A builder of light turbine helicopters, and the overhaul shops that serve it, need a hydraulic flight control servo actuator. Three sit side by side on the cabin roof, each in line between the pilot's control tube and the rotor's. The unit must follow the pilot's hand without electricity and carry the rotor's force for him. If the oil supply fails, it must cut itself off from the system, hold the rotor's load while he holds still, and let him move the controls by muscle.

The support has two 5/16 inch bearings on one cross line, with inner faces 33 mm apart. The unit's ends there take 5/16-24 nuts and measure 91 mm over the tips. It swings up to 5° each way. The control tubes hold that swing and stop both tube ends from rolling. The input is a self-aligning eye for a 5/16 inch bolt in a 3/4 inch clevis. The output takes an 11.1 mm wide rod end on a 1/4 inch bolt. Hoses come from above to SAE J1926-1 ports, 7/16-20 for pressure and 1/2-20 for return, and can follow 100 mm of movement.

The maker is a precision turning, milling and grinding shop. It has no foundry and no spark erosion, and can pay for fixtures but not for dies.

| Target | Value |
|---|---|
| Yearly volume | 300 |
| Works cost | 4,000 euros at most |
| Stroke | 80 mm at least |
| Hydraulic force at 41 bar, before seal friction | 1.0 kN each way |
| Speed | 100 mm/s |
| Pilot's force through the unit, supply off | 4.45 kN |
| Input force, supply on | 11 N at most |
| Dead band at the input | 0.5 mm at most |
| Cuts off / reconnects | above 7 bar / below 15 bar |
| Proof pressure | 1.5 × supply |
| Temperature | -54 to +82 °C |
| Reach ahead of / behind the bearing line, any stroke | 200 / 390 mm |
| Width, except at the bearings | 80 mm |
| Dry mass | 1.9 kg at most |

# The design

## Two load cases

With oil on, the piston needs 1,000 N / 4.1 MPa = 244 mm² on each side. The flow at 100 mm/s is then about 1.5 l/min.

With oil off, 4.45 kN passes from the input eye to the output bolt. That is over four times the hydraulic force, so it sizes the mechanical path. The hydraulic force sizes only the cylinder.

## Where the valve lives

The rod must stop where the pilot's hand stops. If the valve rides on the rod, the rod's own movement closes it.

| Layout | Result |
|---|---|
| Valve on the cylinder, summing lever to the rod | Hoses stay almost still, but a lever and links must follow 80 mm of stroke, and their added pivots use up dead band. Rejected |
| Valve on the rod, ahead of the support | Short valve link, but the 68 mm valve body takes the forward reach from 177 to about 245 mm; the limit is 200. Rejected |
| Valve on the rod, beside it | The head measures 87 mm from keel to port tops; on its side it exceeds the 80 mm width. Rejected |
| Valve on the rod, above it, behind the cylinder | Reach 177 mm ahead and 351 mm behind. Chosen |

The price is a 249 mm drive link over the cylinder, and hoses that travel with the head.

## Cylinder and hollow rod

A through rod gives equal areas. With a finished rod of 15.82 mm and bore of 23.7 mm, the area is π/4 × (23.7² − 15.82²) = 245 mm². The stroke is 89 mm, which leaves 4.5 mm spare at each end of the required 80.

Oil reaches the chambers through the rod. A 5 mm tube inside the 7.5 mm bore feeds the front chamber, and the gap around it feeds the rear one. Six 1 mm holes serve each chamber.

The barrel is aluminium. At the thin nose its wall is 1.34 mm, so proof pressure gives 6.15 × 23.74 / (2 × 1.34) = 54 MPa.

## Keeping 4.45 kN off the lever pivot

The input lever turns about a bolt 23.2 mm above the rod. If the control tube pushed at that bolt's height, the lug's 8.1 mm neck would see 4,450 × 23.2 / 52 mm³ = 1,980 MPa. So a 6.02 mm stop pin sits on the rod's axis, in an 8.2 mm hole in the lug. The first 1.09 mm of hand movement opens the valve. After that the pin pushes the rod directly. The eye has then moved 35 × 1.09 / 23.2 = 1.64 mm off the axis, so the pivot takes 4,450 × 1.64 / 23.2 = 315 N and the pin up to 4,765 N.

The pin spans the fork's slot. With support at the middle of each cheek, its moment is 4,765 × (15.15/4 − 5.4/8) = 14.8 N·m, or about 690 MPa on a section modulus of 21.4 mm³. That calls for a case-hardened pin with a tough core.

## Valve travel and dead band

The drive bolt is 20 mm above the pivot, so the spool moves 1.09 × 20 / 23.2 = 0.94 mm each way, or about 0.89 after play. Pressure edges overlap the ports by 0.05 mm and return edges by 0.12 mm, so a centred spool locks the load.

Ports are round, 3 mm, and ground after hardening. Slots would open faster but need spark erosion; round ports serve the cost aim. At 0.84 mm of opening, two ports give 3.2 mm², and the oil runs at 7.5 m/s.

## When the supply fails

A plain bypass between the chambers would let the pilot move, but the rotor would push the stick back. Instead the oil is trapped:

- An inlet check valve stops it from leaving by the supply.
- A sequence valve shuts the return. Its spring presses with 51 N on a 56.7 mm² plunger, so it is fully home at 9 bar less seal drag. It is fully open at 64 N, or 11.3 bar plus drag.
- A bypass check valve passes return oil back to the pressure side when the pilot moves the rod.
- A relief valve opens at 46 N / 8.04 mm² = 57 bar.

All four ball valves use one plug and one ball size. Three have the same pressed seat.

## Materials and processes at 300 a year

A cast head would need outside patterns, and its bores would still need machining. The head is therefore milled from solid, with straight drillings closed by nine expansion plugs.

| Pieces | Material | Process and what it asks |
|---|---|---|
| Valve body, cover | 7075-T6 | Milled; every passage straight and reachable from a face |
| Barrel, valve plugs | 7075-T6 | Turned; the barrel's bore is honed large for anodising, then polished |
| Trunnion head | 42CrMo4 | Milled and bored; studs turned and ground in line |
| Piston rod | 42CrMo4 | Turned from gun-drilled bar, ground, chromed |
| Lug, clevis, drive link, barrel jam nut, head nut, thrust washer | 42CrMo4 | Turned or milled from bar or tube |
| Spool, sleeve, valve seats | 420 stainless | Turned, hardened, ground; spool and sleeve matched |
| Input fork, valve lever | 420 stainless | Milled, hardened, holes ground |
| Stop pin | 16MnCr5 | Turned, case-hardened, ground; tail left soft for flaring |
| Transfer tube and ends | 304 | Sawn and turned, then brazed |
| Sequence parts, small washers | 303 | Turned |
| Locking plate | 304 | Laser cut |
| Pivot bushes | Phosphor bronze | Turned, pressed in |
| Valve springs | Spring steel | Coiled, stress-relieved |
| Data plate | 5052-H32 | Laser cut, rolled to the barrel |

## Bought parts and hoses

Bought: the spherical bearing, clevis bolts, castellated nuts, cotter pins, rod end keys, balls, disc spring, circlips, inlet screen, expansion plugs, screws, check nuts, thin nuts, AN washers, small pins, shipping plugs and seals. O-rings are low-temperature nitrile. There are no cables. The two ports have different threads, so the hoses cannot be crossed.

The port tops are 21.2 and 23.2 mm across, which holds the full SAE J1926-1 spot faces of 21 and 23 mm. Towers that kept their taper to the top would end at 17.7 mm and take straight fittings only. So they flare above the bridge between them, and an undercutting mill shapes the flare.

The return port's top would reach 1.8 mm over the head of an M5 cover screw in the corner behind it. An M3 screw sits there instead, further out, with its head 1.0 mm clear. At proof pressure the face seal nearest to it lifts the cover with 6.15 × 63.6 = 391 N. Even if that screw carried it all, its 5.03 mm² would see only 78 MPa.

## Assembly, rigging and service

Seals go into the barrel and trunnion head first. The rod, with its brazed tube pinned inside, enters the barrel, and the trunnion head closes it. The finished valve head slides on the rod's tail against a cone-seated washer. A disc spring under the head nut clamps it at about 2.5 kN, because aluminium and steel expand differently.

The drive rod has threads of 0.8 and 0.5 mm pitch, so one turn trims neutral by 0.3 mm. The output clevis adjusts by 2 mm either way. Valve plugs come out without removing the head. Lockwire, keys or cotter pins secure the threads of the control path.

## Check against the brief

| Target | Verdict |
|---|---|
| Stroke | Met, 89 mm |
| Hydraulic force | Met to the target's two figures, with 993 N: 41 bar on the piston gives 1,003 N, but the inlet check valve's spring takes about 10 N of it. A finished bore of 23.8 mm would give 1,008 N. The seals take an estimated 35 N |
| Speed | To be tested |
| Manual 4.45 kN | To be tested; the stop pin governs, and may mark the larger lug hole, whose hardness must be set first |
| Holding the load, supply off | To be tested; the relief valve yields at 5.7 × 245 = 1,400 N, and leakage sets the creep |
| Input force | To be tested |
| Dead band | To be tested; laps at their widest 0.31 + pivot play 0.11 = 0.42 mm at drawn hole sizes. Hole tolerances add about 0.08 mm, and the bearing its own play, so bolts and holes must be matched more closely |
| Cut-off and reconnection | To be tested; estimated 9 bar less seal drag, and 11.3 bar plus seal drag |
| Proof pressure | To be tested with both ports pressurised, as the relief valve opens at 57 bar |
| Temperature | To be tested |
| Reach | Met, 177 and 351 mm |
| Width | Met, 71.5 mm, with the relief valve's plug |
| Connections | Met as drawn: 31 + 2 × 1 = 33 mm between the bearings, 91 mm over the tips, 19.05 mm input ball, 11.3 mm output slot. End float at the bearings is still to be toleranced |
| Hose movement | Open: 89 mm by stroke alone, but up to 109 mm if the unit also swings through its full 10°. The builder must confirm the swing at each end of the stroke, or fit longer hoses |
| Mass | To be weighed; estimated 1.5 to 1.65 kg |
| Cost | Not costed; round ports, a milled head, shared valve parts and standard hardware serve it |

Trade-offs, of which the first stays open:

- The O-rings of the spool and the sequence plunger have only 12% squeeze, for low drag, and the least margin at -54 °C. If they leak there, their grooves must be made shallower.
- Heat and cold change the head's clamp by an estimated 0.7 kN.

design.py (build123d, millimetres) builds the pieces and their assembly, and ends with product, the parts list, where each made piece names the folder of its shop programs. Its other words: bodies: what moves as one, the first standing still; joins: how the copies of a body hold; joints: a tree, each at 0 in the pose drawn; holds_by: the pair that keeps a setting, or hand, or load; flexible: thin and springy; stops: copies that meet at the end of a range; loops: pins that close a linkage; followers: pushed along until they touch; springs: their two ends; cables: drawn only; order: each copy with the way it comes from, and how far; show: about six seconds of the product at work; stands: false if it is held, hung or bolted down; mounted: what a wall, door or bench holds; set: formed after fitting; slack: loose by nature, but captive; part_of: the larger machine; carries: the load of its use; yearly: how many are made in a year; spec: the ratings, loads, sizes and flows of such a product; drives: what moves each axis; tools: tool points with their payload; tolerances: datums, sizes and fits that matter, by piece. Part 1 of 3:

FILE: design.py
"""Hydromechanical flight control servo actuator of a light helicopter.

X runs along the trunnion studs, Y aft along the piston rod, Z up the valve lever. The cylinder swings on its studs.
The through rod carries the input linkage at its front end, and the valve head and output clevis at its rear end.
"""

from collections import namedtuple
from math import atan2, copysign, cos, degrees, hypot, pi, radians, sin, sqrt, tan

from build123d import *


INCH = 25.4
Thread = namedtuple("Thread", "d pitch core")
UNF_10 = Thread(4.72, INCH / 32, 4.1)  # 10-32 on the 0.186 inch shank of an AN23 bolt
UNF_5_16 = Thread(7.91, INCH / 24, 6.9)  # 5/16-24 class 2A; the journals are ground to the same size, and run in 5/16 inch bearings
UNF_3_8 = Thread(9.53, INCH / 24, 8.5)  # 3/8-24, both rod ends
UNF_7_16 = Thread(11.11, INCH / 20, 9.9)  # 7/16-20, SAE J1926-1 port for 1/4 inch tube
UNF_1_2 = Thread(12.7, INCH / 20, 11.5)  # 1/2-20, SAE J1926-1 port for 5/16 inch tube
UNEF_9_16 = Thread(14.25, INCH / 24, 13.2)  # 9/16-24, head nut
UN_1_1_8 = Thread(28.58, INCH / 24, 27.5)  # 1 1/8-24, barrel
M3, M4, M5 = Thread(3, 0.5, 2.5), Thread(4, 0.7, 3.3), Thread(5, 0.8, 4.2)
M5_FINE = Thread(5, 0.5, 4.5)

AXIS_Z = 19  # rod axis above the floor
EDGE = 0.5  # lead-in chamfers
DRILL_POINT = 140
RING_GROOVE, SMALL_GROOVE = 2.1, 1.7  # groove widths for cords of 1.5 and 1.2
SUPPLY_BAR = 41  # 600 psi

# Cylinder
STROKE, AFT_TRAVEL = 89, 24
FINISHED_BORE_D, FINISHED_ROD_D, GLAND_D = 23.7, 15.82, 15.9
CHROME, ANODISE = 0.04, 0.02  # what each coat adds to a side, once polished; rod and barrel are drawn as cut, without it
BORE_D, ROD_D, BARREL_GLAND_D = round(FINISHED_BORE_D + 2 * ANODISE, 2), round(FINISHED_ROD_D - 2 * CHROME, 2), round(GLAND_D + 2 * ANODISE, 2)
GLAND_L, PISTON_L, PISTON_D = 20, 10, 23.6
CYLINDER_FRONT = -9
CHAMBER_FRONT = CYLINDER_FRONT + GLAND_L
CHAMBER_L = STROKE + PISTON_L
CYLINDER_REAR = CHAMBER_FRONT + CHAMBER_L + GLAND_L
PISTON_Y = CHAMBER_FRONT + STROKE - AFT_TRAVEL  # front face
WIPER_D, WIPER_DEPTH = 22, 6.2  # counterbore for scraper, washer and retaining ring
CLIP_AT, CLIP_W, CLIP_D = 1, 1.1, 23  # groove for a 22 x 1 circlip
WASHER_BORE, WASHER_D, WASHER_T = 17, 21.8, 0.8
SEAL_AT, SEAL_W, SEAL_D, CHANNEL_T = 7.5, 3.3, 20.7, 0.4  # rod seal groove, from the outer face
RELIEF_D, RELIEF_L = 19, 3.5  # keeps the rod's oil holes open at the ends of the stroke
PISTON_GROOVE_D, CAP_T = 18.6, 0.5
RUN_OUT_D, RUN_OUT_L = 24.2, 2  # reamer and hone run out into this groove, so that the piston reaches the floor

# Trunnion head
STUD_SPAN, STUD_THREAD_L, TRUNNION_FLATS = 91, 13, 31
STUD_WASHER_BORE, STUD_WASHER_D, STUD_WASHER_T = 8, 17, 1  # thrust washers against the bearings of the airframe
TRUNNION_D, TRUNNION_REAR = 33, 30
NOSE_BORE, NOSE_SEAL_Y, NOSE_SEAL_D, NOSE_END, SKIRT_THREAD_L = 26.5, 14, 28.9, 17, 11
CORNER_WIRE_HOLE, TRUNNION_WIRE_CORNER, TRUNNION_WIRE_ANGLE = 1, 2.2, 120  # lockwire hole across the front edge, degrees from +X
WIRE_SPOT_D, WIRE_SPOT_DEPTH = 2, 0.9  # its spot face, square to the drill

# Barrel, jam nut and data plate
BARREL_D, BARREL_NOSE_D, BARREL_END_D, BARREL_END_L = 27, 26.42, 29, 26
BARREL_L = CHAMBER_L + GLAND_L
BARREL_THREAD = (9, 27)
BARREL_AF, BARREL_FLAT_L = 26.9, 12  # for a 1 1/16 inch spanner
JAM_D, JAM_T, JAM_SLOTS, JAM_SLOT_W, JAM_SLOT_DEPTH = 34, 5, 6, 4, 1.2
JAM_WIRE_ANGLES = (-30, 90, 210)  # the nut takes 25 N m, and is wired to the trunnion head
JAM_LEAD_IN = 1.4  # a 45 degree chamfer behind the thread; the lockwire holes start square on it
PLATE_Y, PLATE_L, PLATE_T, PLATE_WRAP, PLATE_R = 55, 36, 0.5, 170, 13.55

# Valve body: y counts from the front of its main block
HEAD_Y, HEAD_L, FLANGE_T = 204, 63, 5
BODY_LEFT, BODY_RIGHT, BODY_TOP, BODY_BOTTOM = -30, 34, 38, -13
LOBE_X, LOBE_Z, LOBE_R, LOBE_FOOT_X = 24, 11, 13, 35
LOBE_BLEND, FOOT_R, SPOOL_NOTCH_R = 8.5, 7, 8
LOBE_STEP, LOBE_STEP_X, LOBE_STEP_Z, LOBE_SPOT_R = 0.6, 14, 8.5, 3.3  # the upper part of the lobe stands back, and so does a spot round its plug
KEEL_W, LEFT_UNDERSIDE, RIGHT_UNDERSIDE, POCKET_R = 24, 14, -3, 6.5
SPOOL_Z, SLEEVE_BORE, TAIL_BORE = 26, 12.7, 14.29
FIRST_GALLERY, GALLERY_PITCH = 10, 9
GALLERIES = [FIRST_GALLERY + k * GALLERY_PITCH for k in range(5)]
FRONT_RETURN, REAR_CHAMBER, PRESSURE, FRONT_CHAMBER, REAR_RETURN = GALLERIES
PASSAGE_D, CROSS_D = 4.5, 4.3  # drillings; those along X are the smaller, so that crossings leave no knife edge
RISER_D = 4  # breaks into the rod and sleeve bores within the floor of their undercuts
PIN_PLUG_D, PIN_PLUG_L, PIN_PLUG_SUNK, PIN_PLUG_GRIP = 4.75, 4, 0.4, 0.07  # 0.187 inch expansion plugs
CHECK_X, CHECK_LINK_X, RETURN_LINK_X, TEST_X = 26, 30, -16, 11
FACE_SEAL_D, FACE_SEAL_DEPTH = 9, 1.2
ANCHOR_SCREW, COVER_ANCHOR_SCREW = (27.5, -5), (21.5, 41)  # x, z on the flange and on the cover

# Ball valve cartridge, depths from the port face
PORT_SEAL_D, PORT_SEAL_DEPTH, PORT_THREAD_L, CHAMBER_DEPTH, OUTLET_DEPTH = 12, 2.4, 11.5, 17, 14
SEAT_D, SEAT_L, SEAT_HOLE, SEAT_GRIP, BALL_D = 7, 4, 3.2, 0.04, 6
PLUG_AF, PLUG_HEAD, PLUG_FLANGE_D, PLUG_FLANGE_T = 11.1, 4.5, 14.3, 1.5  # a 7/16 inch socket, 16 across, reaches every plug
PLUG_NECK_D, PLUG_THREAD_END, PLUG_NOSE_D, PLUG_L = 9.6, 9.5, 6.6, 12.2
WIRE_HOLE, PLUG_WIRE_X, PLUG_WIRE_AT = 1.2, 4.4, -3  # across one corner
PLUG_POCKET_D, PLUG_POCKET_FLOOR = 5.2, 1
BALL_DEPTH = CHAMBER_DEPTH - sqrt(BALL_D**2 - SEAT_HOLE**2) / 2
BALL_LIFT = BALL_DEPTH - PLUG_L - sqrt(BALL_D**2 - PLUG_POCKET_D**2) / 2

# Sequence valve, depths from its port face
SEQUENCE_FACE, SEQUENCE_Z, SEQUENCE_BORE, SEQUENCE_DEPTH, SEQUENCE_NOTCH = -27.5, 48, 8.5, 43.2, 18
SEAT_BORE, SEAT_BORE_DEPTH = 9.3, 28  # wider than the plunger's O-ring, which so passes the outlet untouched
SLIDER_D, SLIDER_GROOVE_D, CAGE_BORE, CAGE_HOLE = 8.44, 5.85, 6.8, 3.5  # the plunger's O-ring is squeezed 12%, for little drag
SEAT_LAND_D, SEAT_GROOVE_D = 9.24, 6.8
SEAT_RING_AT, SEAT_WAIST, SEAT_OUTLET, SEAT_OUTLET_D, SEAT_END = 19.5, (22, 25.5), 23.8, 2.5, 26.5
PLUNGER_HEAD_L, PLUNGER_STEM_D, PLUNGER_PIN_D, PLUNGER_GAP = 5.2, 5, 1.8, 0.4
PLUNGER_TRAVEL = PLUNGER_GAP + BALL_LIFT
PLUNGER_TIP = BALL_DEPTH + BALL_D / 2 + PLUNGER_GAP

Spring = namedtuple("Spring", "outer wire coils free fitted")


def ball_spring(outer, wire, coils, free):
    """A spring that reaches from the floor of a plug's pocket to the seated ball."""
    return Spring(outer, wire, coils, free, round(BALL_DEPTH - sqrt(BALL_D**2 - (outer - 2 * wire) ** 2) / 2 - PLUG_POCKET_FLOOR, 2))


CHECK_SPRING = ball_spring(4.8, 0.3, 9, 14.5)  # opens at 0.4 bar
RELIEF_SPRING = ball_spring(5, 0.9, 7, 14.3)  # opens at 57 bar
SEQUENCE_SPRING = Spring(7.5, 1.1, 5, 16.1, SEQUENCE_DEPTH - PLUNGER_HEAD_L - SEAT_END)  # opens the return at 11.5 bar and shuts it at 8.5

# Valve cover
COVER_RIGHT, COVER_R, DECK_Z, EAR_Z, EAR_R, EAR_END_X, SPOT_FACE_D = 33.5, 4, 46.5, 50, 4.4, -8, 10
DECK_ROUND, EAR_START_X = 1, -19.5
TOWER_X, TOWER_R, TOWER_TOP, DRAFT = 19, 12.2, 74, 7
BRIDGE_W, BRIDGE_TOP, TEST_BOSS_R, TEST_TOP, BLEND = 18, 65.5, 13.5, 57.5, 4.5
PORT_DEPTH, RETURN_CROSS_Z, SCREEN_D, SCREEN_L = 15, 61, 8, 3
PORT_CONE_D, PORT_CONE_ANGLE = {UNF_7_16: 12.4, UNF_1_2: 14}, 12  # seal cones of SAE J1926-1, sizes -4 and -5
PORT_TOP_D = {UNF_7_16: 21.2, UNF_1_2: 23.2}  # hold the full spot faces of the same ports, 21 and 23
EAR_SCREW, DECK_SCREWS, SMALL_SCREW = (-18.5, 5.5), [(29, 20), (29, 58.5)], (-27, 16)
CORNER_SCREW = (-26.4, 59.4)  # a small one too, as its head must clear the top of the return port
CAP_D, CAP_H, CAP_RIBS, CAP_THREAD_L = 14.5, 5, 12, 7  # shipping plugs

# Sleeve and spool, in the body's y
SPOOL_BORE, SPOOL_D, SPOOL_NECK_D, SPOOL_GROOVE_D, VALVE_TRAVEL = 6.35, 6.34, 4.4, 4.25, 0.89
SLEEVE_D, SLEEVE_GROOVE_D, SLEEVE_GALLERY_W, SLEEVE_FLANGE_D, SLEEVE_FLANGE_T = 12.66, 10.3, 3.6, 16, 2
METER_HOLE, PRESSURE_LAP, RETURN_LAP = 3, 0.05, 0.12  # ports are ground after hardening, and each spool's edges to the ports of its own sleeve
METER_PORTS = [FRONT_RETURN, PRESSURE, REAR_RETURN]
SLEEVE_RELIEF_D, SLEEVE_RELIEF_L, SLEEVE_LEAD_IN, SLEEVE_POCKET_D = 7.5, 6, 1.6, 9.6
SPOOL_FLOAT = 1.3  # without its link, the spool stops on the locking plate one way and on its clip the other
SPOOL_END, SLEEVE_POCKET_FLOOR = HEAD_L - SPOOL_FLOAT, HEAD_L - SLEEVE_RELIEF_L + SLEEVE_LEAD_IN
SPOOL_CLIP, SPOOL_CLIP_Y = (4, 9, 0.7), SLEEVE_POCKET_FLOOR + SPOOL_FLOAT  # DIN 6799: groove, outside, thickness
SPOOL_PIN_Y, SPOOL_TANG_T, SPOOL_TANG_L, SPOOL_TANG_TIP = -13, 3, 9, 3.5
LINK_HOLE, LINK_PIN_D, LINK_PIN_L, LINK_PIN_HEAD, LINK_COTTER_AT = 3.16, 3.15, 11.9, (6.35, 1.2), 9.7  # MS20392-1C11 clevis pin
LINK_WASHER = (3.2, 7.9, 0.8)  # AN960-4
SLEEVE_RINGS = [FIRST_GALLERY + (k - 0.5) * GALLERY_PITCH for k in range(6)]
SPOOL_RINGS = [FRONT_RETURN - 7, REAR_RETURN + 7]  # far enough out for each to be fitted from its own end, without passing a port
SPOOL_NECKS = [(FRONT_RETURN + METER_HOLE / 2 + RETURN_LAP, PRESSURE - METER_HOLE / 2 - PRESSURE_LAP),
               (PRESSURE + METER_HOLE / 2 + PRESSURE_LAP, REAR_RETURN - METER_HOLE / 2 - RETURN_LAP)]

# Piston rod, locking plate and transfer tube, in the product's y
ROD_FRONT, ROD_BORE, TAIL_D, TAIL_GROOVE_D = -40, 7.5, 14.25, 11.85
ROD_AF, ROD_FLAT_L = 12.6, 6  # for a 1/2 inch spanner, which holds the rod while its nuts are tightened
THRUST_T, THRUST_D, THRUST_BORE, LOCK_T, HEAD_NUT_AF, HEAD_NUT_T, HEAD_NUT_WIRE = 2.5, 22, 14.35, 1.5, 20.64, 6.5, 9.6
# The head nut presses a disc spring down by 0.2, to 2.5 kN; the body grows more than the rod, but heat and cold change this by only 0.7 kN
DISC_BORE, DISC_D, DISC_T, DISC_FREE, DISC_FITTED = 15, 22, 1.5, 1.85, 1.65
ROD_SHOULDER = HEAD_Y - FLANGE_T - THRUST_T  # a cone: it seats the thrust washer, and leads the rod into the rear gland's seals
TAIL_THREAD_L, TAIL_GALLERY_W, OIL_HOLE = 13, 4, 2.5
ROD_REAR = HEAD_Y + HEAD_L + TAIL_THREAD_L
ROD_OIL_HOLE, ROD_OIL_HOLES = 1, 6  # their inner edges are polished round, as the tube's O-rings slide past them
ROD_LEAD_IN_D, ROD_LEAD_IN = 8.1, 1
TAIL_RINGS = [HEAD_Y + y for y in (FRONT_RETURN, PRESSURE, REAR_RETURN)]
TAIL_GALLERIES = [HEAD_Y + y for y in (REAR_CHAMBER, FRONT_CHAMBER)]
PISTON_HOLES = [PISTON_Y - RELIEF_L / 2, PISTON_Y + PISTON_L + RELIEF_L / 2]
END_GRIP, END_TAP, END_DRILL, CHECK_NUT_AF, CHECK_NUT_T, CHECK_NUT_WIRE = 14, 17, 19, 14.3, 5.5, 6.5  # the clevis is rigged by 2 either way
# Each rod end is locked by a NAS559 key, which lies in its keyway and in a slot across the rod's end, and is wired to the check nut
END_KEY_T, END_KEY_LEG, END_KEY_EYE_X, END_KEY_EYE_R = 1.57, 3, 10, 1.6
END_SLOT_W, END_SLOT_DEPTH, END_KEYWAY_R, END_KEYWAY_L = 1.65, 2, 3.2, 7.5  # the keyway's floor from the axis, and its end from the rod's end
KEY_W, KEY_DEPTH, KEY_L = 3, 1.2, TAIL_THREAD_L + 2.5
LOCK_SCREWS, LOCK_R, LOCK_EAR_R, LOCK_VENT_D = [(-12.5, 19), (12.5, 19)], 12, 5, 1.5
TUBE_D, TUBE_WALL, TUBE_END_D, TUBE_GROOVE_D, TUBE_COLLAR_D, TUBE_COLLAR_L = 5, 0.5, 7.4, 5.6, 8.4, 3  # the O-rings bridge 0.05 a side
TUBE_PIN_D, TUBE_PIN_L, TUBE_PIN_HOLE, TUBE_PIN_Y, TUBE_SEAT = 2.5, 14, 2.55, ROD_REAR - 20, 24.5  # the pin keeps the tube in, and the valve body the pin
TUBE_RING_AT, TUBE_END_L, TUBE_SOCKET_D, TUBE_SOCKET_L, TUBE_END_BORE, TUBE_STUB = 5, 10.5, 5.05, 4, 3, 8
TUBE_COLLAR_AT = ROD_REAR - TUBE_SEAT - TAIL_GALLERIES[1]
TUBE_FRONT = PISTON_HOLES[0] + TUBE_END_L - TUBE_SOCKET_L
TUBE_L = TAIL_GALLERIES[1] - TUBE_END_L + TUBE_SOCKET_L - TUBE_FRONT

# Output clevis for a 1/4 inch bolt and an M81935/1-4 rod end, 11.1 wide; from the rod's end face
CLEVIS_EYE, CLEVIS_HOLE, CLEVIS_D, CLEVIS_W, CLEVIS_SLOT, CLEVIS_NECK, CLEVIS_ROOT, CLEVIS_THROAT = 35.6, 6.35, 22, 17.5, 11.3, 11.5, 18, 22

# Input linkage: y counts from the cross bolts
PIVOT_Y = -57
PIVOT_Z, BOLT_PITCH = 23.2, 20
DRIVE_Z = PIVOT_Z + BOLT_PITCH
RING_Y, RING_D, RING_W, RACE_D, RACE_W = -35, 37.5, 10, 28.58, 7.5
RACE_RIM_D, RACE_GROOVE_D, RACE_GROOVE_DEPTH = 24.5, 26.8, 0.8  # a staking groove on each side, whose lip is swaged over the fork's chamfer
BALL_SPHERE_D, HUB_D, HUB_NECK, HUB_SPAN, HUB_BORE = 17.2, 11.4, 10.4, 19.05, 7.94  # takes a 5/16 inch bolt in a 3/4 inch clevis
BALL_ROLL, BALL_YAW = 15.5, 17
FORK_W, FORK_FRONT, FORK_TOP, FORK_BOTTOM, FORK_EDGE = 19.2, -17, 16.5, -12.5, 0.8
FORK_SLOT, FORK_THROAT, FORK_EAR_W, FORK_EAR_TOP, FORK_EAR_CUT, FORK_BLEND = 11.1, -9.5, 13, 30.2, 2.4, 4.5
LEVER_W, LEVER_T, LEVER_TOP, LEVER_BOTTOM, LEVER_EDGE = 10.9, 11, 57.5, -6.5, 0.5
SLOT_W, UPPER_SLOT, LOWER_SLOT_TOP, SLOT_SLOPE = 5.6, (35.3, 54.5), 33.5, 10  # on the front face
BOLT_HOLE, BOLT_HEAD_D, BOLT_HEAD_H, BOLT_SLOT, BOLT_THREAD_L, PIVOT_DASH, DRIVE_DASH = 4.73, 9.5, 3.2, 1.2, 8.7, 17, 12  # AN23, picked for a full shank
CASTLE_AF, CASTLE_H, CASTLE_HEX, CASTLE_SLOT, CASTLE_SLOT_DEPTH = 9.5, 6.35, 4.2, 2, 3.5  # AN310-3
BOLT_WASHER_BORE, BOLT_WASHER_D, BOLT_WASHER_T = 5.15, 11.1, 0.8  # AN960-10L
COTTER_D, COTTER_LEG, COTTER_EYE, COTTER_HOLE = 1.4, 0.8, 3.2, 1.9  # MS24665, 1/16 inch
COTTER_AT = 3.2  # from the bolt's end
RACE_GRIP = 0.03  # taken off the hole, as the bearing is bought
STOP_PIN_HOLE, STOP_PIN_D, STOP_HOLE = 6, 6.02, 8.2  # its play in the lug is the valve's travel and that of the pivots
STOP_PIN_HEAD_D, STOP_PIN_HOLLOW, STOP_PIN_FLARE = 7.2, (4, 2), (5.3, 0.8)  # a countersunk head, and a hollow tail that is flared: diameter, depth
STOP_PIN_SOFT = 3  # the pin is hardened but for this length of its tail
LEVER_SWING = degrees((STOP_HOLE - STOP_PIN_D) / 2 / PIVOT_Z)
SPOOL_SWING = radians(LEVER_SWING) * BOLT_PITCH
EYE_T, EYE_ROUND, EYE_BLEND = 5.4, 1.5, 3.5
BUSH_D, BUSH_GRIP, BUSH_BORE = 6.35, 0.04, 4.735  # the bore is reamed again after pressing
LUG_EYE_R, LUG_BOSS_R, LUG_BACK, LUG_WAIST, LUG_RELIEF_D, LUG_RELIEF_L = 5, 8, 9, 2, 8.1, 2.5  # below the eye
DRIVE_EYE_R, DRIVE_EYE_RISE, DRIVE_EYE_L, DRIVE_SHANK_H = 7.2, 1.8, 13, 6.5
DRIVE_ROD_D, DRIVE_ROD_BORE, DRIVE_TAP, SMALL_NUT_T = 8, 4, 12, 2.5
DRIVE_STUD_L, DRIVE_RUN_OUT, DRIVE_GRIP = 15, 1.3, 9
EYE_THREAD, FORK_THREAD = M5, M5_FINE  # the pitches differ, so turning the drive rod trims the spool's neutral, by 0.3 a turn
DRIVE_ROD_AF, DRIVE_FLAT_AT, DRIVE_FLAT_L = 6.9, 32, 10  # for a 7 mm spanner, from the rear end
DRIVE_ROD_WIRE_AT, DRIVE_EYE_WIRE_Y, DRIVE_FORK_WIRE_Y, SMALL_NUT_AF, SMALL_NUT_WIRE, SMALL_WIRE_HOLE = 16, 10.5, -6.5, 8, 3.5, 0.8
DRIVE_FORK_D, DRIVE_FORK_L, DRIVE_FORK_SLOT, DRIVE_FORK_THROAT = 8, 9, 3.2, 4.5
DRIVE_RUN, DRIVE_DROP = HEAD_Y + SPOOL_PIN_Y - PIVOT_Y, DRIVE_Z - SPOOL_Z
DRIVE_L, DRIVE_SLOPE = hypot(DRIVE_RUN, DRIVE_DROP), degrees(atan2(DRIVE_DROP, DRIVE_RUN))
DRIVE_ROD_L = round(DRIVE_L - DRIVE_EYE_L - DRIVE_FORK_L - 2 * (DRIVE_STUD_L - DRIVE_GRIP))

# ---------------------------------------------------------------- holes
# A hole starts at "at", runs along "way", and is a list of steps: (kind, diameter or thread, depth).
# drill ends in its point, flat and ream end square, sink is a 90 degree lead-in to that diameter at that depth, and lead one of 60 degrees for O-rings;
# cone is the seal seat of a standard port, and recess an undercut about that depth with a ramp each way, which keeps a passing O-ring off the edge of a cross hole.
Drilling = namedtuple("Drilling", "name at way steps")
RIGHT, LEFT, AFT, FORE, UP, DOWN = (1, 0, 0), (-1, 0, 0), (0, 1, 0), (0, -1, 0), (0, 0, 1), (0, 0, -1)
RECESS_W, RECESS, TAIL_RECESS, RECESS_RAMP, SEAL_RAMP = 4.2, 0.6, 0.8, 14, 30  # undercuts on the diameter, ramps in degrees from the axis
PAST = 1  # a drilling runs this far past the axis of the one that it joins


def passage(way, reach, d=None):
    return "drill", d or (CROSS_D if way[0] else PASSAGE_D), reach + PAST


def plugged(name, at, way, reach, d=None):
    return Drilling(name, at, way, [passage(way, reach, d), ("ream", PIN_PLUG_D, PIN_PLUG_SUNK + PIN_PLUG_L)])


def tapped(name, at, way, thread, depth):
    return Drilling(name, at, way, [("drill", thread.core, depth + 2.5 * thread.pitch), ("tap", thread, depth), ("sink", thread.d + 0.4, 0)])


def reamed(name, at, way, d, depth):
    return Drilling(name, at, way, [("ream", d, depth), ("sink", d + 0.6, 0)])


def ramp_l(large_d, small_d, angle=SEAL_RAMP):
    return (large_d - small_d) / 2 / tan(radians(angle))


def cone_foot_d(d):
    return d - 2 * PORT_SEAL_DEPTH * tan(radians(PORT_CONE_ANGLE))


def port_steps(thread, depth):
    """A port to SAE J1926-1, for a hose fitting."""
    return [("flat", thread.core, depth), ("cone", PORT_CONE_D[thread], PORT_SEAL_DEPTH), ("tap", thread, PORT_THREAD_L)]


def plug_steps(depth):
    """The thread for a valve plug, with a seat for the O-ring under its head."""
    return [("flat", UNF_7_16.core, depth), ("flat", PORT_SEAL_D, PORT_SEAL_DEPTH), ("tap", UNF_7_16, PORT_THREAD_L), ("sink", PORT_SEAL_D + 0.6, 0)]


def corner_hole(radius, face, inward, corner, angle, sunk):
    """A lockwire hole across the edge of a piece that is round about Z: from a seat that is sunk in its end face, out through its side."""
    out, along = Vector(cos(radians(angle)), sin(radians(angle)), 0), Vector(0, 0, inward)
    way = (out + along).normalized()
    return Drilling("lockwire", out * (radius - corner) + Vector(0, 0, face) + way * sunk, way, [("drill", CORNER_WIRE_HOLE, corner * sqrt(2) - sunk + PAST)])


def cartridge(name, at, way, inlet):
    return Drilling(name, at, way, [*plug_steps(CHAMBER_DEPTH), ("ream", SEAT_D, CHAMBER_DEPTH + SEAT_L),
                                    ("sink", SEAT_D + 0.6, CHAMBER_DEPTH), passage(way, inlet)])


def transfer(name, x, y, depth):
    return Drilling(name, (x, y, BODY_TOP), DOWN, [("flat", FACE_SEAL_D, FACE_SEAL_DEPTH), passage(DOWN, depth)])


RETURN_RISER_X = SEQUENCE_FACE + OUTLET_DEPTH
SEQUENCE_OUT_X = SEQUENCE_FACE + SEAT_OUTLET

CARTRIDGES = [
    cartridge("inlet check valve", (CHECK_X, REAR_RETURN, RIGHT_UNDERSIDE), UP, SPOOL_Z - RIGHT_UNDERSIDE),
    cartridge("bypass check valve", (CHECK_X, FRONT_RETURN, RIGHT_UNDERSIDE), UP, SPOOL_Z - RIGHT_UNDERSIDE),
    cartridge("relief valve", (BODY_LEFT, PRESSURE, SPOOL_Z), RIGHT, TEST_X - BODY_LEFT),
]
BODY_PLUGGED = [
    plugged("check link", (CHECK_LINK_X, LOBE_STEP - FLANGE_T, LOBE_Z), AFT, FLANGE_T - LOBE_STEP + REAR_RETURN),
    plugged("pressure cross", (LOBE_X + LOBE_R, PRESSURE, LOBE_Z), LEFT, LOBE_X + LOBE_R - TEST_X),
    plugged("front return", (BODY_RIGHT, FRONT_RETURN, SPOOL_Z), LEFT, BODY_RIGHT - RETURN_LINK_X - PAST),
    plugged("rear return", (BODY_LEFT, REAR_RETURN, SPOOL_Z), RIGHT, -BODY_LEFT),
    plugged("return link", (RETURN_LINK_X, HEAD_L, SPOOL_Z), FORE, HEAD_L - FRONT_RETURN - PAST),
    *(plugged("chamber riser", (0, y, BODY_BOTTOM), UP, SPOOL_Z - BODY_BOTTOM, RISER_D) for y in (REAR_CHAMBER, FRONT_CHAMBER)),
]
TRANSFERS = [
    transfer("supply drop", CHECK_X, REAR_RETURN, BODY_TOP - SPOOL_Z),
    transfer("pressure riser", TEST_X, PRESSURE, BODY_TOP - LOBE_Z),
    transfer("return riser", RETURN_RISER_X, REAR_RETURN, BODY_TOP - SPOOL_Z),
]
BODY_HOLES = [
    Drilling("rod bore", (0, HEAD_L, 0), FORE, [("ream", TAIL_BORE, FLANGE_T + HEAD_L + 1), *(("recess", TAIL_BORE + TAIL_RECESS, HEAD_L - y) for y in (REAR_CHAMBER, FRONT_CHAMBER))]),
    Drilling("rod bore", (0, -FLANGE_T, 0), AFT, [("lead", TAIL_BORE + 1, 0)]),
    Drilling("sleeve bore", (0, HEAD_L, SPOOL_Z), FORE, [("ream", SLEEVE_BORE, HEAD_L + 1), ("flat", SLEEVE_FLANGE_D + 0.2, SLEEVE_FLANGE_T),
                                                         ("lead", SLEEVE_BORE + 1.2, SLEEVE_FLANGE_T), *(("recess", SLEEVE_BORE + RECESS, HEAD_L - y) for y in GALLERIES)]),
    *CARTRIDGES, *BODY_PLUGGED, *TRANSFERS,
    *(tapped("cover screw", (x, y, BODY_TOP), DOWN, M5, 9.5) for x, y in [EAR_SCREW, *DECK_SCREWS]),
    *(tapped("small cover screw", (x, y, BODY_TOP), DOWN, M3, 8.5) for x, y in (SMALL_SCREW, CORNER_SCREW)),
    tapped("lockwire screw", (ANCHOR_SCREW[0], -FLANGE_T, ANCHOR_SCREW[1]), AFT, M3, 6),
    *(tapped("locking plate screw", (x, HEAD_L, z), FORE, M4, 8) for x, z in LOCK_SCREWS),
]


def tower_r(z):
    return TOWER_R - (z - DECK_Z) * tan(radians(DRAFT))


# The oil's ways in the cover
PRESSURE_PORT = Drilling("pressure port", (TOWER_X, REAR_RETURN, TOWER_TOP), DOWN, [
    *port_steps(UNF_7_16, PORT_DEPTH), ("ream", SCREEN_D, PORT_DEPTH + SCREEN_L), passage(DOWN, TOWER_TOP - SEQUENCE_Z)])
RETURN_PORT = Drilling("return port", (-TOWER_X, REAR_RETURN, TOWER_TOP), DOWN, port_steps(UNF_1_2, PORT_DEPTH + 1))
TEST_PORT = Drilling("test port", (TEST_X, PRESSURE, TEST_TOP), DOWN, [*plug_steps(PORT_DEPTH), passage(DOWN, TEST_TOP - BODY_TOP)])
SEQUENCE_PORT = Drilling("sequence valve", (SEQUENCE_FACE, REAR_RETURN, SEQUENCE_Z), RIGHT, [
    *plug_steps(CHAMBER_DEPTH), ("ream", SEAT_BORE, SEAT_BORE_DEPTH), ("lead", UNF_7_16.core - 0.1, CHAMBER_DEPTH),
    ("ream", SEQUENCE_BORE, SEQUENCE_DEPTH), ("lead", SEAT_BORE - 0.2, SEAT_BORE_DEPTH), passage(RIGHT, CHECK_X - SEQUENCE_FACE)])
RETURN_CROSS_X = -TOWER_X - round(tower_r(RETURN_CROSS_Z), 1)
COVER_PLUGGED = [
    plugged("return outlet", (SEQUENCE_OUT_X, REAR_RETURN, BODY_TOP), UP, RETURN_CROSS_Z - BODY_TOP),
    plugged("return cross", (RETURN_CROSS_X, REAR_RETURN, RETURN_CROSS_Z), RIGHT, SEQUENCE_OUT_X - RETURN_CROSS_X),
]
COVER_HOLES = [
    PRESSURE_PORT, RETURN_PORT, TEST_PORT, SEQUENCE_PORT, *COVER_PLUGGED,
    *(Drilling("transfer", (x, REAR_RETURN, BODY_TOP), UP, [passage(UP, SEQUENCE_Z - BODY_TOP)]) for x in (CHECK_X, RETURN_RISER_X)),
    *(Drilling("cover screw", (x, y, BODY_TOP), UP, [("drill", 5.5, EAR_Z - BODY_TOP + PAST)]) for x, y in [EAR_SCREW, *DECK_SCREWS]),
    *(Drilling("small cover screw", (x, y, BODY_TOP), UP, [("drill", 3.4, DECK_Z - BODY_TOP + PAST)]) for x, y in (SMALL_SCREW, CORNER_SCREW)),
    tapped("lockwire screw", (COVER_ANCHOR_SCREW[0], 0, COVER_ANCHOR_SCREW[1]), AFT, M3, 6),
]

FORK_HOLES = [reamed("pivot bolt", (FORK_W / 2, 0, PIVOT_Z), LEFT, BOLT_HOLE, FORK_W + 1),
              Drilling("stop pin", (FORK_W / 2, 0, 0), LEFT, [("ream", STOP_PIN_HOLE, FORK_W + 1), ("sink", STOP_PIN_HEAD_D, 0)]),
              Drilling("stop pin", (-FORK_W / 2, 0, 0), RIGHT, [("sink", STOP_PIN_HEAD_D, 0)])]
RACE_SEAT = [Drilling("bearing seat", (RING_W / 2, RING_Y, 0), LEFT, [("flat", RACE_D - RACE_GRIP, RING_W + 1), ("sink", RACE_D + 2 * EDGE, 0)]),
             Drilling("bearing seat", (-RING_W / 2, RING_Y, 0), RIGHT, [("sink", RACE_D + 2 * EDGE, 0)])]
LEVER_HOLES = [*(reamed("cross bolt", (LEVER_W / 2, 0, z), LEFT, BOLT_HOLE, LEVER_W + 1) for z in (PIVOT_Z, DRIVE_Z)),
               reamed("stop pin", (LEVER_W / 2, 0, 0), LEFT, STOP_PIN_HOLE, LEVER_W + 1)]
LUG_HOLES = [Drilling("bush", (EYE_T / 2, 0, PIVOT_Z), LEFT, [("ream", BUSH_D, EYE_T + 1)]), reamed("stop hole", (EYE_T / 2, 0, 0), LEFT, STOP_HOLE, EYE_T + 1)]
DRIVE_EYE_HOLES = [reamed("bush", (EYE_T / 2, 0, 0), LEFT, BUSH_D, EYE_T + 1), Drilling("lockwire", (EYE_T / 2, DRIVE_EYE_WIRE_Y, 0), LEFT, [("drill", WIRE_HOLE, EYE_T + 1)])]


# ---------------------------------------------------------------- features
def half_section(points, plane=Plane.XZ):
    """Half the section of a round piece, from (diameter, length) points."""
    with BuildSketch(plane) as section:
        Polygon(*[(d / 2, z) for d, z in points], align=None)
    return section.sketch


def ring_section(inner, outer, start, end, plane=Plane.XZ):
    return half_section([(inner, start), (outer, start), (outer, end), (inner, end)], plane)


def cut_groove(d0, d1, middle, width, plane=Plane.XZ):
    revolve(ring_section(d0, d1, middle - width / 2, middle + width / 2, plane), Axis(plane.origin, plane.y_dir), mode=Mode.SUBTRACT)


def cut_cross_hole(d, z, about=(90, 0, 0)):
    with Locations(Location((0, 0, z), about)):
        Cylinder(d / 2, 40, mode=Mode.SUBTRACT)


def point_l(d):
    return d / 2 / tan(radians(DRILL_POINT / 2))


def cut_holes(holes):
    for hole in holes:
        mouth = Plane(hole.at, z_dir=hole.way)
        plane = Plane(hole.at, x_dir=mouth.x_dir, z_dir=-mouth.y_dir)
        for kind, size, depth in hole.steps:
            d = size.d if kind == "tap" else size
            if kind == "sink":
                points = [(0, depth), (d, depth), (0, depth + d / 2)]
            elif kind == "lead":
                points = [(0, depth), (d, depth), (d - 2, depth + ramp_l(2, 0)), (0, depth + ramp_l(2, 0))]
            elif kind == "cone":
                points = [(0, 0), (d, 0), (cone_foot_d(d), depth), (0, depth + cone_foot_d(d) / 2)]
            elif kind == "recess":
                flat, foot = RECESS_W / 2, RECESS_W / 2 + ramp_l(2 * RECESS, 0, RECESS_RAMP)
                points = [(0, depth - foot), (d - 2 * RECESS, depth - foot), (d, depth - flat), (d, depth + flat), (d - 2 * RECESS, depth + foot), (0, depth + foot)]
            else:
                points = [(0, -0.5), (d, -0.5), (d, depth), (0, depth + point_l(d) * (kind == "drill"))]
            revolve(half_section(points, plane), Axis(hole.at, hole.way), mode=Mode.SUBTRACT)


def cut_gland(face, inward, bearing_d, plane=Plane.XZ):
    """Rod bearing with its scraper counterbore, ring groove and seal groove."""
    steps = [(0, 0), (WIPER_D, 0), (WIPER_D, WIPER_DEPTH), (bearing_d, WIPER_DEPTH),
             (bearing_d, GLAND_L - RELIEF_L), (RELIEF_D, GLAND_L - RELIEF_L), (RELIEF_D, GLAND_L), (0, GLAND_L)]
    revolve(half_section([(d, face + inward * z) for d, z in steps], plane), Axis(plane.origin, plane.y_dir), mode=Mode.SUBTRACT)
    cut_groove(GLAND_D, CLIP_D, face + inward * (CLIP_AT + CLIP_W / 2), CLIP_W, plane)
    cut_groove(ROD_BORE, SEAL_D, face + inward * (SEAL_AT + SEAL_W / 2), SEAL_W, plane)


def cut_flats(across_flats, start, end):
    """Two flats square to X, on a piece that is round about Z."""
    with Locations(*[(side * across_flats, 0, (start + end) / 2) for side in (-1, 1)]):
        Box(across_flats, 4 * across_flats, end - start, mode=Mode.SUBTRACT)


def cut_end_keyway(plane, start, end):
    """The keyway in a rod end's shank, on its left side; start and end lie along the plane's x."""
    with BuildSketch(plane) as plan:
        with Locations(((start + end) / 2, 0)):
            SlotOverall(abs(end - start), END_SLOT_W)
    extrude(plan.sketch, UNF_3_8.d / 2, dir=LEFT, mode=Mode.SUBTRACT)


def corner_d(across_flats):
    return across_flats / cos(radians(30))


def hexagon(across_flats, z=0):
    with BuildSketch(Plane.XY.offset(z)) as plan:
        RegularPolygon(across_flats / 2, 6, major_radius=False)
    return plan.sketch


def nearest(vertices, *spots):
    return [vertices.sort_by_distance((*spot, 0))[0] for spot in spots]


def make_ring(inner, outer, length):
    with BuildPart() as ring:
        revolve(ring_section(inner, outer, 0, length), Axis.Z)
    return ring.part


# ---------------------------------------------------------------- cylinder
STUD_OUTLINE = [(UNF_5_16.d - 1.6, STUD_SPAN / 2), (UNF_5_16.d, STUD_SPAN / 2 - 0.8), (UNF_5_16.d, TRUNNION_FLATS / 2)]
SKIRT_BORE = [(NOSE_BORE, CHAMBER_FRONT), (NOSE_BORE, NOSE_END), (UN_1_1_8.core, NOSE_END), (UN_1_1_8.core, TRUNNION_REAR - SKIRT_THREAD_L),
              (UN_1_1_8.d, TRUNNION_REAR - SKIRT_THREAD_L), (UN_1_1_8.d, TRUNNION_REAR)]

TRUNNION_WIRE = corner_hole(TRUNNION_D / 2, CYLINDER_FRONT, 1, TRUNNION_WIRE_CORNER, -TRUNNION_WIRE_ANGLE, WIRE_SPOT_DEPTH)
TRUNNION_WIRE = TRUNNION_WIRE._replace(at=TRUNNION_WIRE.at.rotate(Axis.X, -90), way=TRUNNION_WIRE.way.rotate(Axis.X, -90))
WIRE_SPOT = Drilling("spot face", TRUNNION_WIRE.at - TRUNNION_WIRE.way * WIRE_SPOT_D, TRUNNION_WIRE.way, [("flat", WIRE_SPOT_D, WIRE_SPOT_D)])


def trunnion_plan():
    with BuildSketch(Plane.XZ.offset(-CYLINDER_FRONT)) as plan:
        Circle(TRUNNION_D / 2)
        Rectangle(TRUNNION_FLATS, 2 * TRUNNION_D, mode=Mode.INTERSECT)
    return plan.sketch


def make_trunnion_head():
    with BuildPart() as head:
        extrude(trunnion_plan(), TRUNNION_REAR - CYLINDER_FRONT, dir=AFT)
        for side in (-1, 1):
            stud = [(0, STUD_SPAN / 2), *STUD_OUTLINE, (0, TRUNNION_FLATS / 2)]
            revolve(half_section([(d, side * x) for d, x in stud], Plane.ZX), Axis.X)
        fillet([e for e in head.edges().filter_by(GeomType.CIRCLE) if e.radius < UNF_5_16.d and abs(e.arc_center.X) < TRUNNION_FLATS / 2 + 1], EDGE)
        cut_gland(CYLINDER_FRONT, 1, GLAND_D, Plane.XY)
        revolve(half_section([(0, CHAMBER_FRONT), *SKIRT_BORE, (0, TRUNNION_REAR)], Plane.XY), Axis.Y, mode=Mode.SUBTRACT)
        cut_groove(BORE_D, NOSE_SEAL_D, NOSE_SEAL_Y, RING_GROOVE, Plane.XY)
        cut_holes([WIRE_SPOT, TRUNNION_WIRE])
    return head.part


def make_trunnion_washer():
    with BuildPart() as washer:
        revolve(ring_section(STUD_WASHER_BORE, STUD_WASHER_D, 0, STUD_WASHER_T), Axis.Z)
        chamfer(washer.edges().group_by(Axis.Z)[-1].sort_by(SortBy.LENGTH)[0], EDGE)  # clears the stud's root
    return washer.part


def make_gland_washer():
    return make_ring(WASHER_BORE, WASHER_D, WASHER_T)


BARREL_OUTLINE = [(BARREL_NOSE_D - 0.8, 0), (BARREL_NOSE_D, 1), (BARREL_NOSE_D, BARREL_THREAD[0] - 1.1), (UN_1_1_8.d, BARREL_THREAD[0]),
                  (UN_1_1_8.d, BARREL_THREAD[1]), (BARREL_D, BARREL_THREAD[1] + 2), (BARREL_D, BARREL_L - BARREL_END_L - 2),
                  (BARREL_END_D, BARREL_L - BARREL_END_L), (BARREL_END_D, BARREL_L - 1), (BARREL_END_D - 2, BARREL_L)]
BARREL_BORE = [(BORE_D + 0.8, 0), (BORE_D, 1.2), (BORE_D, CHAMBER_L)]


def make_barrel():
    with BuildPart() as barrel:
        revolve(half_section([*BARREL_OUTLINE, (0, BARREL_L), (0, CHAMBER_L), *BARREL_BORE[::-1]]), Axis.Z)
        cut_groove(RELIEF_D, RUN_OUT_D, CHAMBER_L - RUN_OUT_L / 2, RUN_OUT_L)
        cut_gland(BARREL_L, -1, BARREL_GLAND_D)
        cut_flats(BARREL_AF, BARREL_L - BARREL_FLAT_L, BARREL_L + 1)
    return barrel.part


JAM_OUTLINE = [(JAM_D - 2 * EDGE, 0), (JAM_D, EDGE), (JAM_D, JAM_T - EDGE), (JAM_D - 2 * EDGE, JAM_T)]
JAM_MOUTH = [(UN_1_1_8.d + 2 * JAM_LEAD_IN, JAM_T), (UN_1_1_8.d, JAM_T - JAM_LEAD_IN)]
JAM_WIRES = [corner_hole(JAM_D / 2, JAM_T, -1, (JAM_D - UN_1_1_8.d) / 2, angle, JAM_LEAD_IN / sqrt(2)) for angle in JAM_WIRE_ANGLES]


def make_barrel_jam_nut():
    with BuildPart() as nut:
        revolve(half_section([(UN_1_1_8.d, 0), *JAM_OUTLINE, *JAM_MOUTH]), Axis.Z)
        with PolarLocations(JAM_D / 2 - JAM_SLOT_DEPTH + JAM_SLOT_W / 2, JAM_SLOTS):
            Cylinder(JAM_SLOT_W / 2, 3 * JAM_T, mode=Mode.SUBTRACT)
        cut_holes(JAM_WIRES)
    return nut.part


def make_data_plate():
    with BuildPart() as plate:
        revolve(ring_section(2 * PLATE_R, 2 * (PLATE_R + PLATE_T), 0, PLATE_L), Axis.Z, PLATE_WRAP)
    return plate.part


# ---------------------------------------------------------------- piston rod and what it carries
ROD_OUTLINE = [(ROD_D - 1.6, ROD_FRONT), (ROD_D, ROD_FRONT + 2), (ROD_D, PISTON_Y), (PISTON_D - 2 * EDGE, PISTON_Y), (PISTON_D, PISTON_Y + EDGE),
               (PISTON_D, PISTON_Y + PISTON_L - EDGE), (PISTON_D - 2 * EDGE, PISTON_Y + PISTON_L), (ROD_D, PISTON_Y + PISTON_L),
               (ROD_D, ROD_SHOULDER), (TAIL_D, ROD_SHOULDER + ramp_l(ROD_D, TAIL_D)), (TAIL_D, ROD_REAR - 0.8), (TAIL_D - 1.6, ROD_REAR)]
ROD_LEAD = [(ROD_LEAD_IN_D, ROD_REAR - TUBE_SEAT), (ROD_BORE, ROD_REAR - TUBE_SEAT - ROD_LEAD_IN)]
ROD_FLAT = [(ROD_AF, ROD_FRONT - 1), (ROD_AF, ROD_FRONT + ROD_FLAT_L), (ROD_D + 1, ROD_FRONT + ROD_FLAT_L + ramp_l(ROD_D + 1, ROD_AF))]  # its ramp spares the seals
ROD_GROOVES = [(PISTON_GROOVE_D, PISTON_Y + PISTON_L / 2, SEAL_W), *((TAIL_GROOVE_D, y, RING_GROOVE) for y in TAIL_RINGS),
               *((TAIL_GROOVE_D, y, TAIL_GALLERY_W) for y in TAIL_GALLERIES)]


def make_piston_rod():
    with BuildPart() as rod:
        revolve(half_section([(ROD_BORE, ROD_FRONT), *ROD_OUTLINE, (ROD_BORE, ROD_REAR)]), Axis.Z)
        for d, y, width in ROD_GROOVES:
            cut_groove(d, BORE_D + 1, y, width)
        cut_holes([Drilling("end", (0, 0, y), way, [("flat", UNF_3_8.core, depth), ("tap", UNF_3_8, END_TAP)])
                   for y, way, depth in ((ROD_FRONT, UP, END_DRILL), (ROD_REAR, DOWN, TUBE_SEAT))])
        revolve(half_section([(0, ROD_LEAD[0][1]), *ROD_LEAD, (0, ROD_LEAD[1][1])]), Axis.Z, mode=Mode.SUBTRACT)
        for y in PISTON_HOLES + TAIL_GALLERIES:
            with Locations((0, 0, y)), PolarLocations(ROD_D / 2, ROD_OIL_HOLES):
                Cylinder(ROD_OIL_HOLE / 2, ROD_D - ROD_BORE + 2, rotation=(0, 90, 0), mode=Mode.SUBTRACT)
        with BuildSketch(Plane.XZ.offset(TAIL_D / 2 - KEY_DEPTH)):
            with Locations((0, ROD_REAR)):
                SlotOverall(2 * KEY_L, KEY_W, rotation=90)
        extrude(amount=2 * KEY_DEPTH, mode=Mode.SUBTRACT)
        for side in (-1, 1):
            flat = half_section([(side * d, y) for d, y in (*ROD_FLAT, (ROD_FLAT[-1][0], ROD_FLAT[0][1]))], Plane.YZ)
            extrude(flat, ROD_D, both=True, mode=Mode.SUBTRACT)
        with Locations((0, 0, ROD_FRONT), (0, 0, ROD_REAR)):
            Box(2 * ROD_D, END_SLOT_W, 2 * END_SLOT_DEPTH, mode=Mode.SUBTRACT)
        cut_cross_hole(TUBE_PIN_HOLE, TUBE_PIN_Y, (0, 90, 0))
    return rod.part


def tube_end_outline(collar):
    """From the socket's mouth to the closed end; 0 is the oil hole."""
    stub = [(TUBE_END_D, TUBE_STUB - EDGE), (TUBE_END_D - 2 * EDGE, TUBE_STUB)]
    end = TUBE_COLLAR_AT + TUBE_COLLAR_L
    ring = [(TUBE_END_D, TUBE_COLLAR_AT), (TUBE_COLLAR_D, TUBE_COLLAR_AT), (TUBE_COLLAR_D, end - EDGE), (TUBE_COLLAR_D - 2 * EDGE, end)]
    return [(TUBE_END_D - 0.6, -TUBE_END_L), (TUBE_END_D, -TUBE_END_L + EDGE), *(ring if collar else stub)]


TUBE_END_GROOVES = [(TUBE_GROOVE_D, -TUBE_RING_AT, SMALL_GROOVE), (TUBE_GROOVE_D, 0, TAIL_GALLERY_W), (TUBE_GROOVE_D, TUBE_RING_AT, SMALL_GROOVE)]
TUBE_END_HOLE = Drilling("socket", (0, 0, -TUBE_END_L), UP, [("drill", TUBE_END_BORE, TUBE_END_L + 2), ("flat", TUBE_SOCKET_D, TUBE_SOCKET_L)])


def make_tube_end(collar):
    outline = tube_end_outline(collar)
    with BuildPart() as end:
        revolve(half_section([(0, outline[0][1]), *outline, (0, outline[-1][1])]), Axis.Z)
        for d, z, width in TUBE_END_GROOVES:
            cut_groove(d, TUBE_COLLAR_D, z, width)
        cut_holes([TUBE_END_HOLE])
        cut_cross_hole(OIL_HOLE, 0)
    return end.part


def make_tube_front_end():
    return make_tube_end(collar=False)


def make_tube_rear_end():
    return make_tube_end(collar=True)


def make_transfer_tube():
    return make_ring(TUBE_D - 2 * TUBE_WALL, TUBE_D, TUBE_L)


THRUST_SEAT = [(ROD_D, 0), (THRUST_BORE, ramp_l(ROD_D, THRUST_BORE))]


def make_thrust_washer():
    with BuildPart() as washer:
        revolve(half_section([*THRUST_SEAT, (THRUST_BORE, THRUST_T), (THRUST_D, THRUST_T), (THRUST_D, 0)]), Axis.Z)
    return washer.part


def make_head_nut():
    return make_nut(HEAD_NUT_AF, HEAD_NUT_T, UNEF_9_16.d, HEAD_NUT_WIRE)


def locking_plate_plan():
    with BuildSketch() as plan:
        (x, y), top = LOCK_SCREWS[1], SPOOL_Z + SLEEVE_FLANGE_D / 2 + 2
        Polygon(*[(side * u, v) for side, way in ((1, 1), (-1, -1)) for u, v in [(LOCK_R - 1, -LOCK_R), (x + LOCK_EAR_R + 1, y + 1), (SLEEVE_FLANGE_D / 2, top)][::way]], align=None)
        fillet(plan.vertices(), LOCK_EAR_R + 1)
        Circle(TAIL_D / 2 + 0.15, mode=Mode.SUBTRACT)
        with Locations((0, TAIL_D / 2 - KEY_DEPTH + 0.2)):
            Rectangle(KEY_W - 0.2, 2 * KEY_DEPTH, align=(Align.CENTER, Align.MIN))
        with Locations((0, SPOOL_Z - SLEEVE_POCKET_D / 2 + LOCK_VENT_D / 2)):  # the plate covers the spool's end; this vents and drains its pocket
            Circle(LOCK_VENT_D / 2, mode=Mode.SUBTRACT)
        with Locations(*LOCK_SCREWS):
            Circle(4.5 / 2, mode=Mode.SUBTRACT)
    return plan.sketch


def make_locking_plate():
    with BuildPart() as plate:
        extrude(locking_plate_plan(), LOCK_T)
    return plate.part


CLEVIS_THREAD_END = CLEVIS_NECK - 2
CLEVIS_OUTLINE = [(UNF_3_8.d - 1.6, -END_GRIP), (UNF_3_8.d, -END_GRIP + 0.8), (UNF_3_8.d, CLEVIS_NECK),
                  (CLEVIS_SLOT, CLEVIS_NECK), (CLEVIS_D, CLEVIS_ROOT), (CLEVIS_D, CLEVIS_EYE)]
CLEVIS_HOLES = [Drilling("bolt", (CLEVIS_W / 2, 0, CLEVIS_EYE), LEFT, [("ream", CLEVIS_HOLE, CLEVIS_W + 1)])]

def make_output_clevis():
    with BuildPart() as clevis:
        with BuildSketch(Plane.XZ):
            with BuildLine():
                Polyline((0, CLEVIS_EYE + CLEVIS_D / 2), (0, -END_GRIP), *[(d / 2, z) for d, z in CLEVIS_OUTLINE])
                CenterArc((0, CLEVIS_EYE), CLEVIS_D / 2, 0, 90)
            make_face()
        revolve(axis=Axis.Z)
        Box(CLEVIS_W, 2 * CLEVIS_D, 4 * CLEVIS_EYE, mode=Mode.INTERSECT)
        with Locations((0, 0, CLEVIS_THROAT)):
            Box(CLEVIS_SLOT, CLEVIS_D, CLEVIS_EYE, align=(Align.CENTER, Align.CENTER, Align.MIN), mode=Mode.SUBTRACT)
        cut_holes(CLEVIS_HOLES)
        cut_end_keyway(Plane((-END_KEYWAY_R, 0, 0), UP, LEFT), -END_GRIP - END_SLOT_W, END_KEYWAY_L)
    return clevis.part


# ---------------------------------------------------------------- valve head
def flange_plan(notched=True):
    """The body's lower part with its rounded lobe, seen from the front."""
    top, tip = LOBE_Z + LOBE_R, LOBE_X + LOBE_R
    with BuildSketch(Plane.XZ) as plan:
        with BuildLine():
            Polyline((LOBE_X, top), (BODY_LEFT, top), (BODY_LEFT, BODY_BOTTOM), (LOBE_FOOT_X, BODY_BOTTOM), (tip, LOBE_Z - PIN_PLUG_D), (tip, LOBE_Z))
            CenterArc((LOBE_X, LOBE_Z), LOBE_R, 0, 90)
        make_face()
        fillet(nearest(plan.vertices(), (BODY_LEFT, BODY_BOTTOM), (LOBE_FOOT_X, BODY_BOTTOM)), FOOT_R)
        if notched:
            with Locations((0, SPOOL_Z)):
                Circle(SPOOL_NOTCH_R, mode=Mode.SUBTRACT)
        else:
            with Locations((BODY_LEFT, LOBE_Z)):
                Rectangle(BODY_RIGHT - BODY_LEFT, BODY_TOP - LOBE_Z, align=Align.MIN)
            fillet(nearest(plan.vertices(), (BODY_RIGHT, LOBE_Z + LOBE_R / 2)), LOBE_BLEND)
    return plan.sketch


def underside_plan(side):
    """The relief beside the keel, behind the flange."""
    with BuildSketch(Plane.XY.offset(RIGHT_UNDERSIDE if side > 0 else LEFT_UNDERSIDE)) as plan:
        with Locations((side * (KEEL_W / 2 + HEAD_L / 2), HEAD_L)):
            RectangleRounded(HEAD_L, 2 * HEAD_L, POCKET_R)
    return plan.sketch


def lobe_step_plan():
    with BuildSketch(Plane.XZ.offset(FLANGE_T)) as plan:
        with Locations((LOBE_STEP_X, LOBE_STEP_Z)):
            RectangleRounded(BODY_TOP, BODY_TOP, LOBE_SPOT_R, align=Align.MIN)
        with Locations((CHECK_LINK_X, LOBE_Z)):
            Circle(LOBE_SPOT_R)
    return plan.sketch


def make_valve_body():
    with BuildPart() as body:
        extrude(flange_plan(notched=False), HEAD_L, dir=AFT)
        extrude(flange_plan(), FLANGE_T, dir=FORE)
        extrude(lobe_step_plan(), LOBE_STEP, dir=AFT, mode=Mode.SUBTRACT)
        for side in (-1, 1):
            extrude(underside_plan(side), BODY_TOP, dir=DOWN, mode=Mode.SUBTRACT)
        cut_holes(BODY_HOLES)
    return body.part


def cover_plan():
    with BuildSketch(Plane.XY.offset(BODY_TOP)) as plan:
        with Locations((BODY_LEFT, 0)):
            RectangleRounded(COVER_RIGHT - BODY_LEFT, HEAD_L, COVER_R, align=Align.MIN)
    return plan.sketch


def ear_plan():
    with BuildSketch(Plane.XY.offset(DECK_Z)) as plan:
        with Locations(((EAR_START_X + EAR_END_X) / 2, EAR_SCREW[1])):
            SlotCenterToCenter(EAR_END_X - EAR_START_X, 2 * EAR_R)
    return plan.sketch


TIERS = [DECK_Z, TEST_TOP, BRIDGE_TOP, TOWER_TOP]


def tier_plan(tier, z):
    """A drafted tier at height z: the two port towers, below them the bridge, and lowest the test port's boss."""
    inset = TOWER_R - tower_r(z)
    with BuildSketch(Plane.XY.offset(z)) as plan:
        with Locations((-TOWER_X, REAR_RETURN), (TOWER_X, REAR_RETURN)):
            Circle(TOWER_R - inset)
        if tier < 2:
            with Locations((0, REAR_RETURN)):
                Rectangle(2 * TOWER_X, BRIDGE_W - 2 * inset)
            if tier < 1:
                with Locations((TEST_X, PRESSURE)):
                    Circle(TEST_BOSS_R - inset)
            creases = [v for v in plan.vertices() if abs(v.Y - REAR_RETURN) > 1 and abs(v.Y - PRESSURE) > 1]
            fillet(creases, BLEND + inset)
    return plan.sketch


def notch_plan():
    with BuildSketch(Plane.YZ.offset(SEQUENCE_FACE)) as plan:
        with Locations((REAR_RETURN, SEQUENCE_Z - SEQUENCE_NOTCH / 2)):
            SlotCenterToCenter(SEQUENCE_NOTCH, SEQUENCE_NOTCH, rotation=90)
    return plan.sketch


def make_valve_cover():
    with BuildPart() as cover:
        extrude(cover_plan(), DECK_Z - BODY_TOP)
        fillet(cover.edges().group_by(Axis.Z)[-1], DECK_ROUND)
        extrude(ear_plan(), EAR_Z - DECK_Z)
        for tier in range(2):
            loft([tier_plan(tier, z) for z in TIERS[tier:tier + 2]], ruled=True)
        for x, size in ((-TOWER_X, UNF_1_2), (TOWER_X, UNF_7_16)):
            with Locations((x, REAR_RETURN, BRIDGE_TOP)):
                Cone(tower_r(BRIDGE_TOP), PORT_TOP_D[size] / 2, TOWER_TOP - BRIDGE_TOP, align=(Align.CENTER, Align.CENTER, Align.MIN))
        extrude(notch_plan(), TOWER_R, dir=LEFT, mode=Mode.SUBTRACT)
        with Locations(*[(x, y, DECK_Z) for x, y in DECK_SCREWS[1:]]):
            Cylinder(SPOT_FACE_D / 2, TOWER_TOP, align=(Align.CENTER, Align.CENTER, Align.MIN), mode=Mode.SUBTRACT)
        cut_holes(COVER_HOLES)
    return cover.part


SLEEVE_OUTLINE = [(SLEEVE_D - 1, 0), (SLEEVE_D, 1), (SLEEVE_D, HEAD_L - SLEEVE_FLANGE_T), (SLEEVE_FLANGE_D, HEAD_L - SLEEVE_FLANGE_T),
                  (SLEEVE_FLANGE_D, HEAD_L - 0.3), (SLEEVE_FLANGE_D - 0.6, HEAD_L)]
SLEEVE_RELIEF = [(SLEEVE_POCKET_D, HEAD_L), (SLEEVE_POCKET_D, SLEEVE_POCKET_FLOOR), (SLEEVE_RELIEF_D, SLEEVE_POCKET_FLOOR), (SPOOL_BORE, HEAD_L - SLEEVE_RELIEF_L)]
SLEEVE_GROOVES = [*((SLEEVE_GROOVE_D, y, RING_GROOVE) for y in SLEEVE_RINGS), *((SLEEVE_GROOVE_D, y, SLEEVE_GALLERY_W) for y in GALLERIES)]
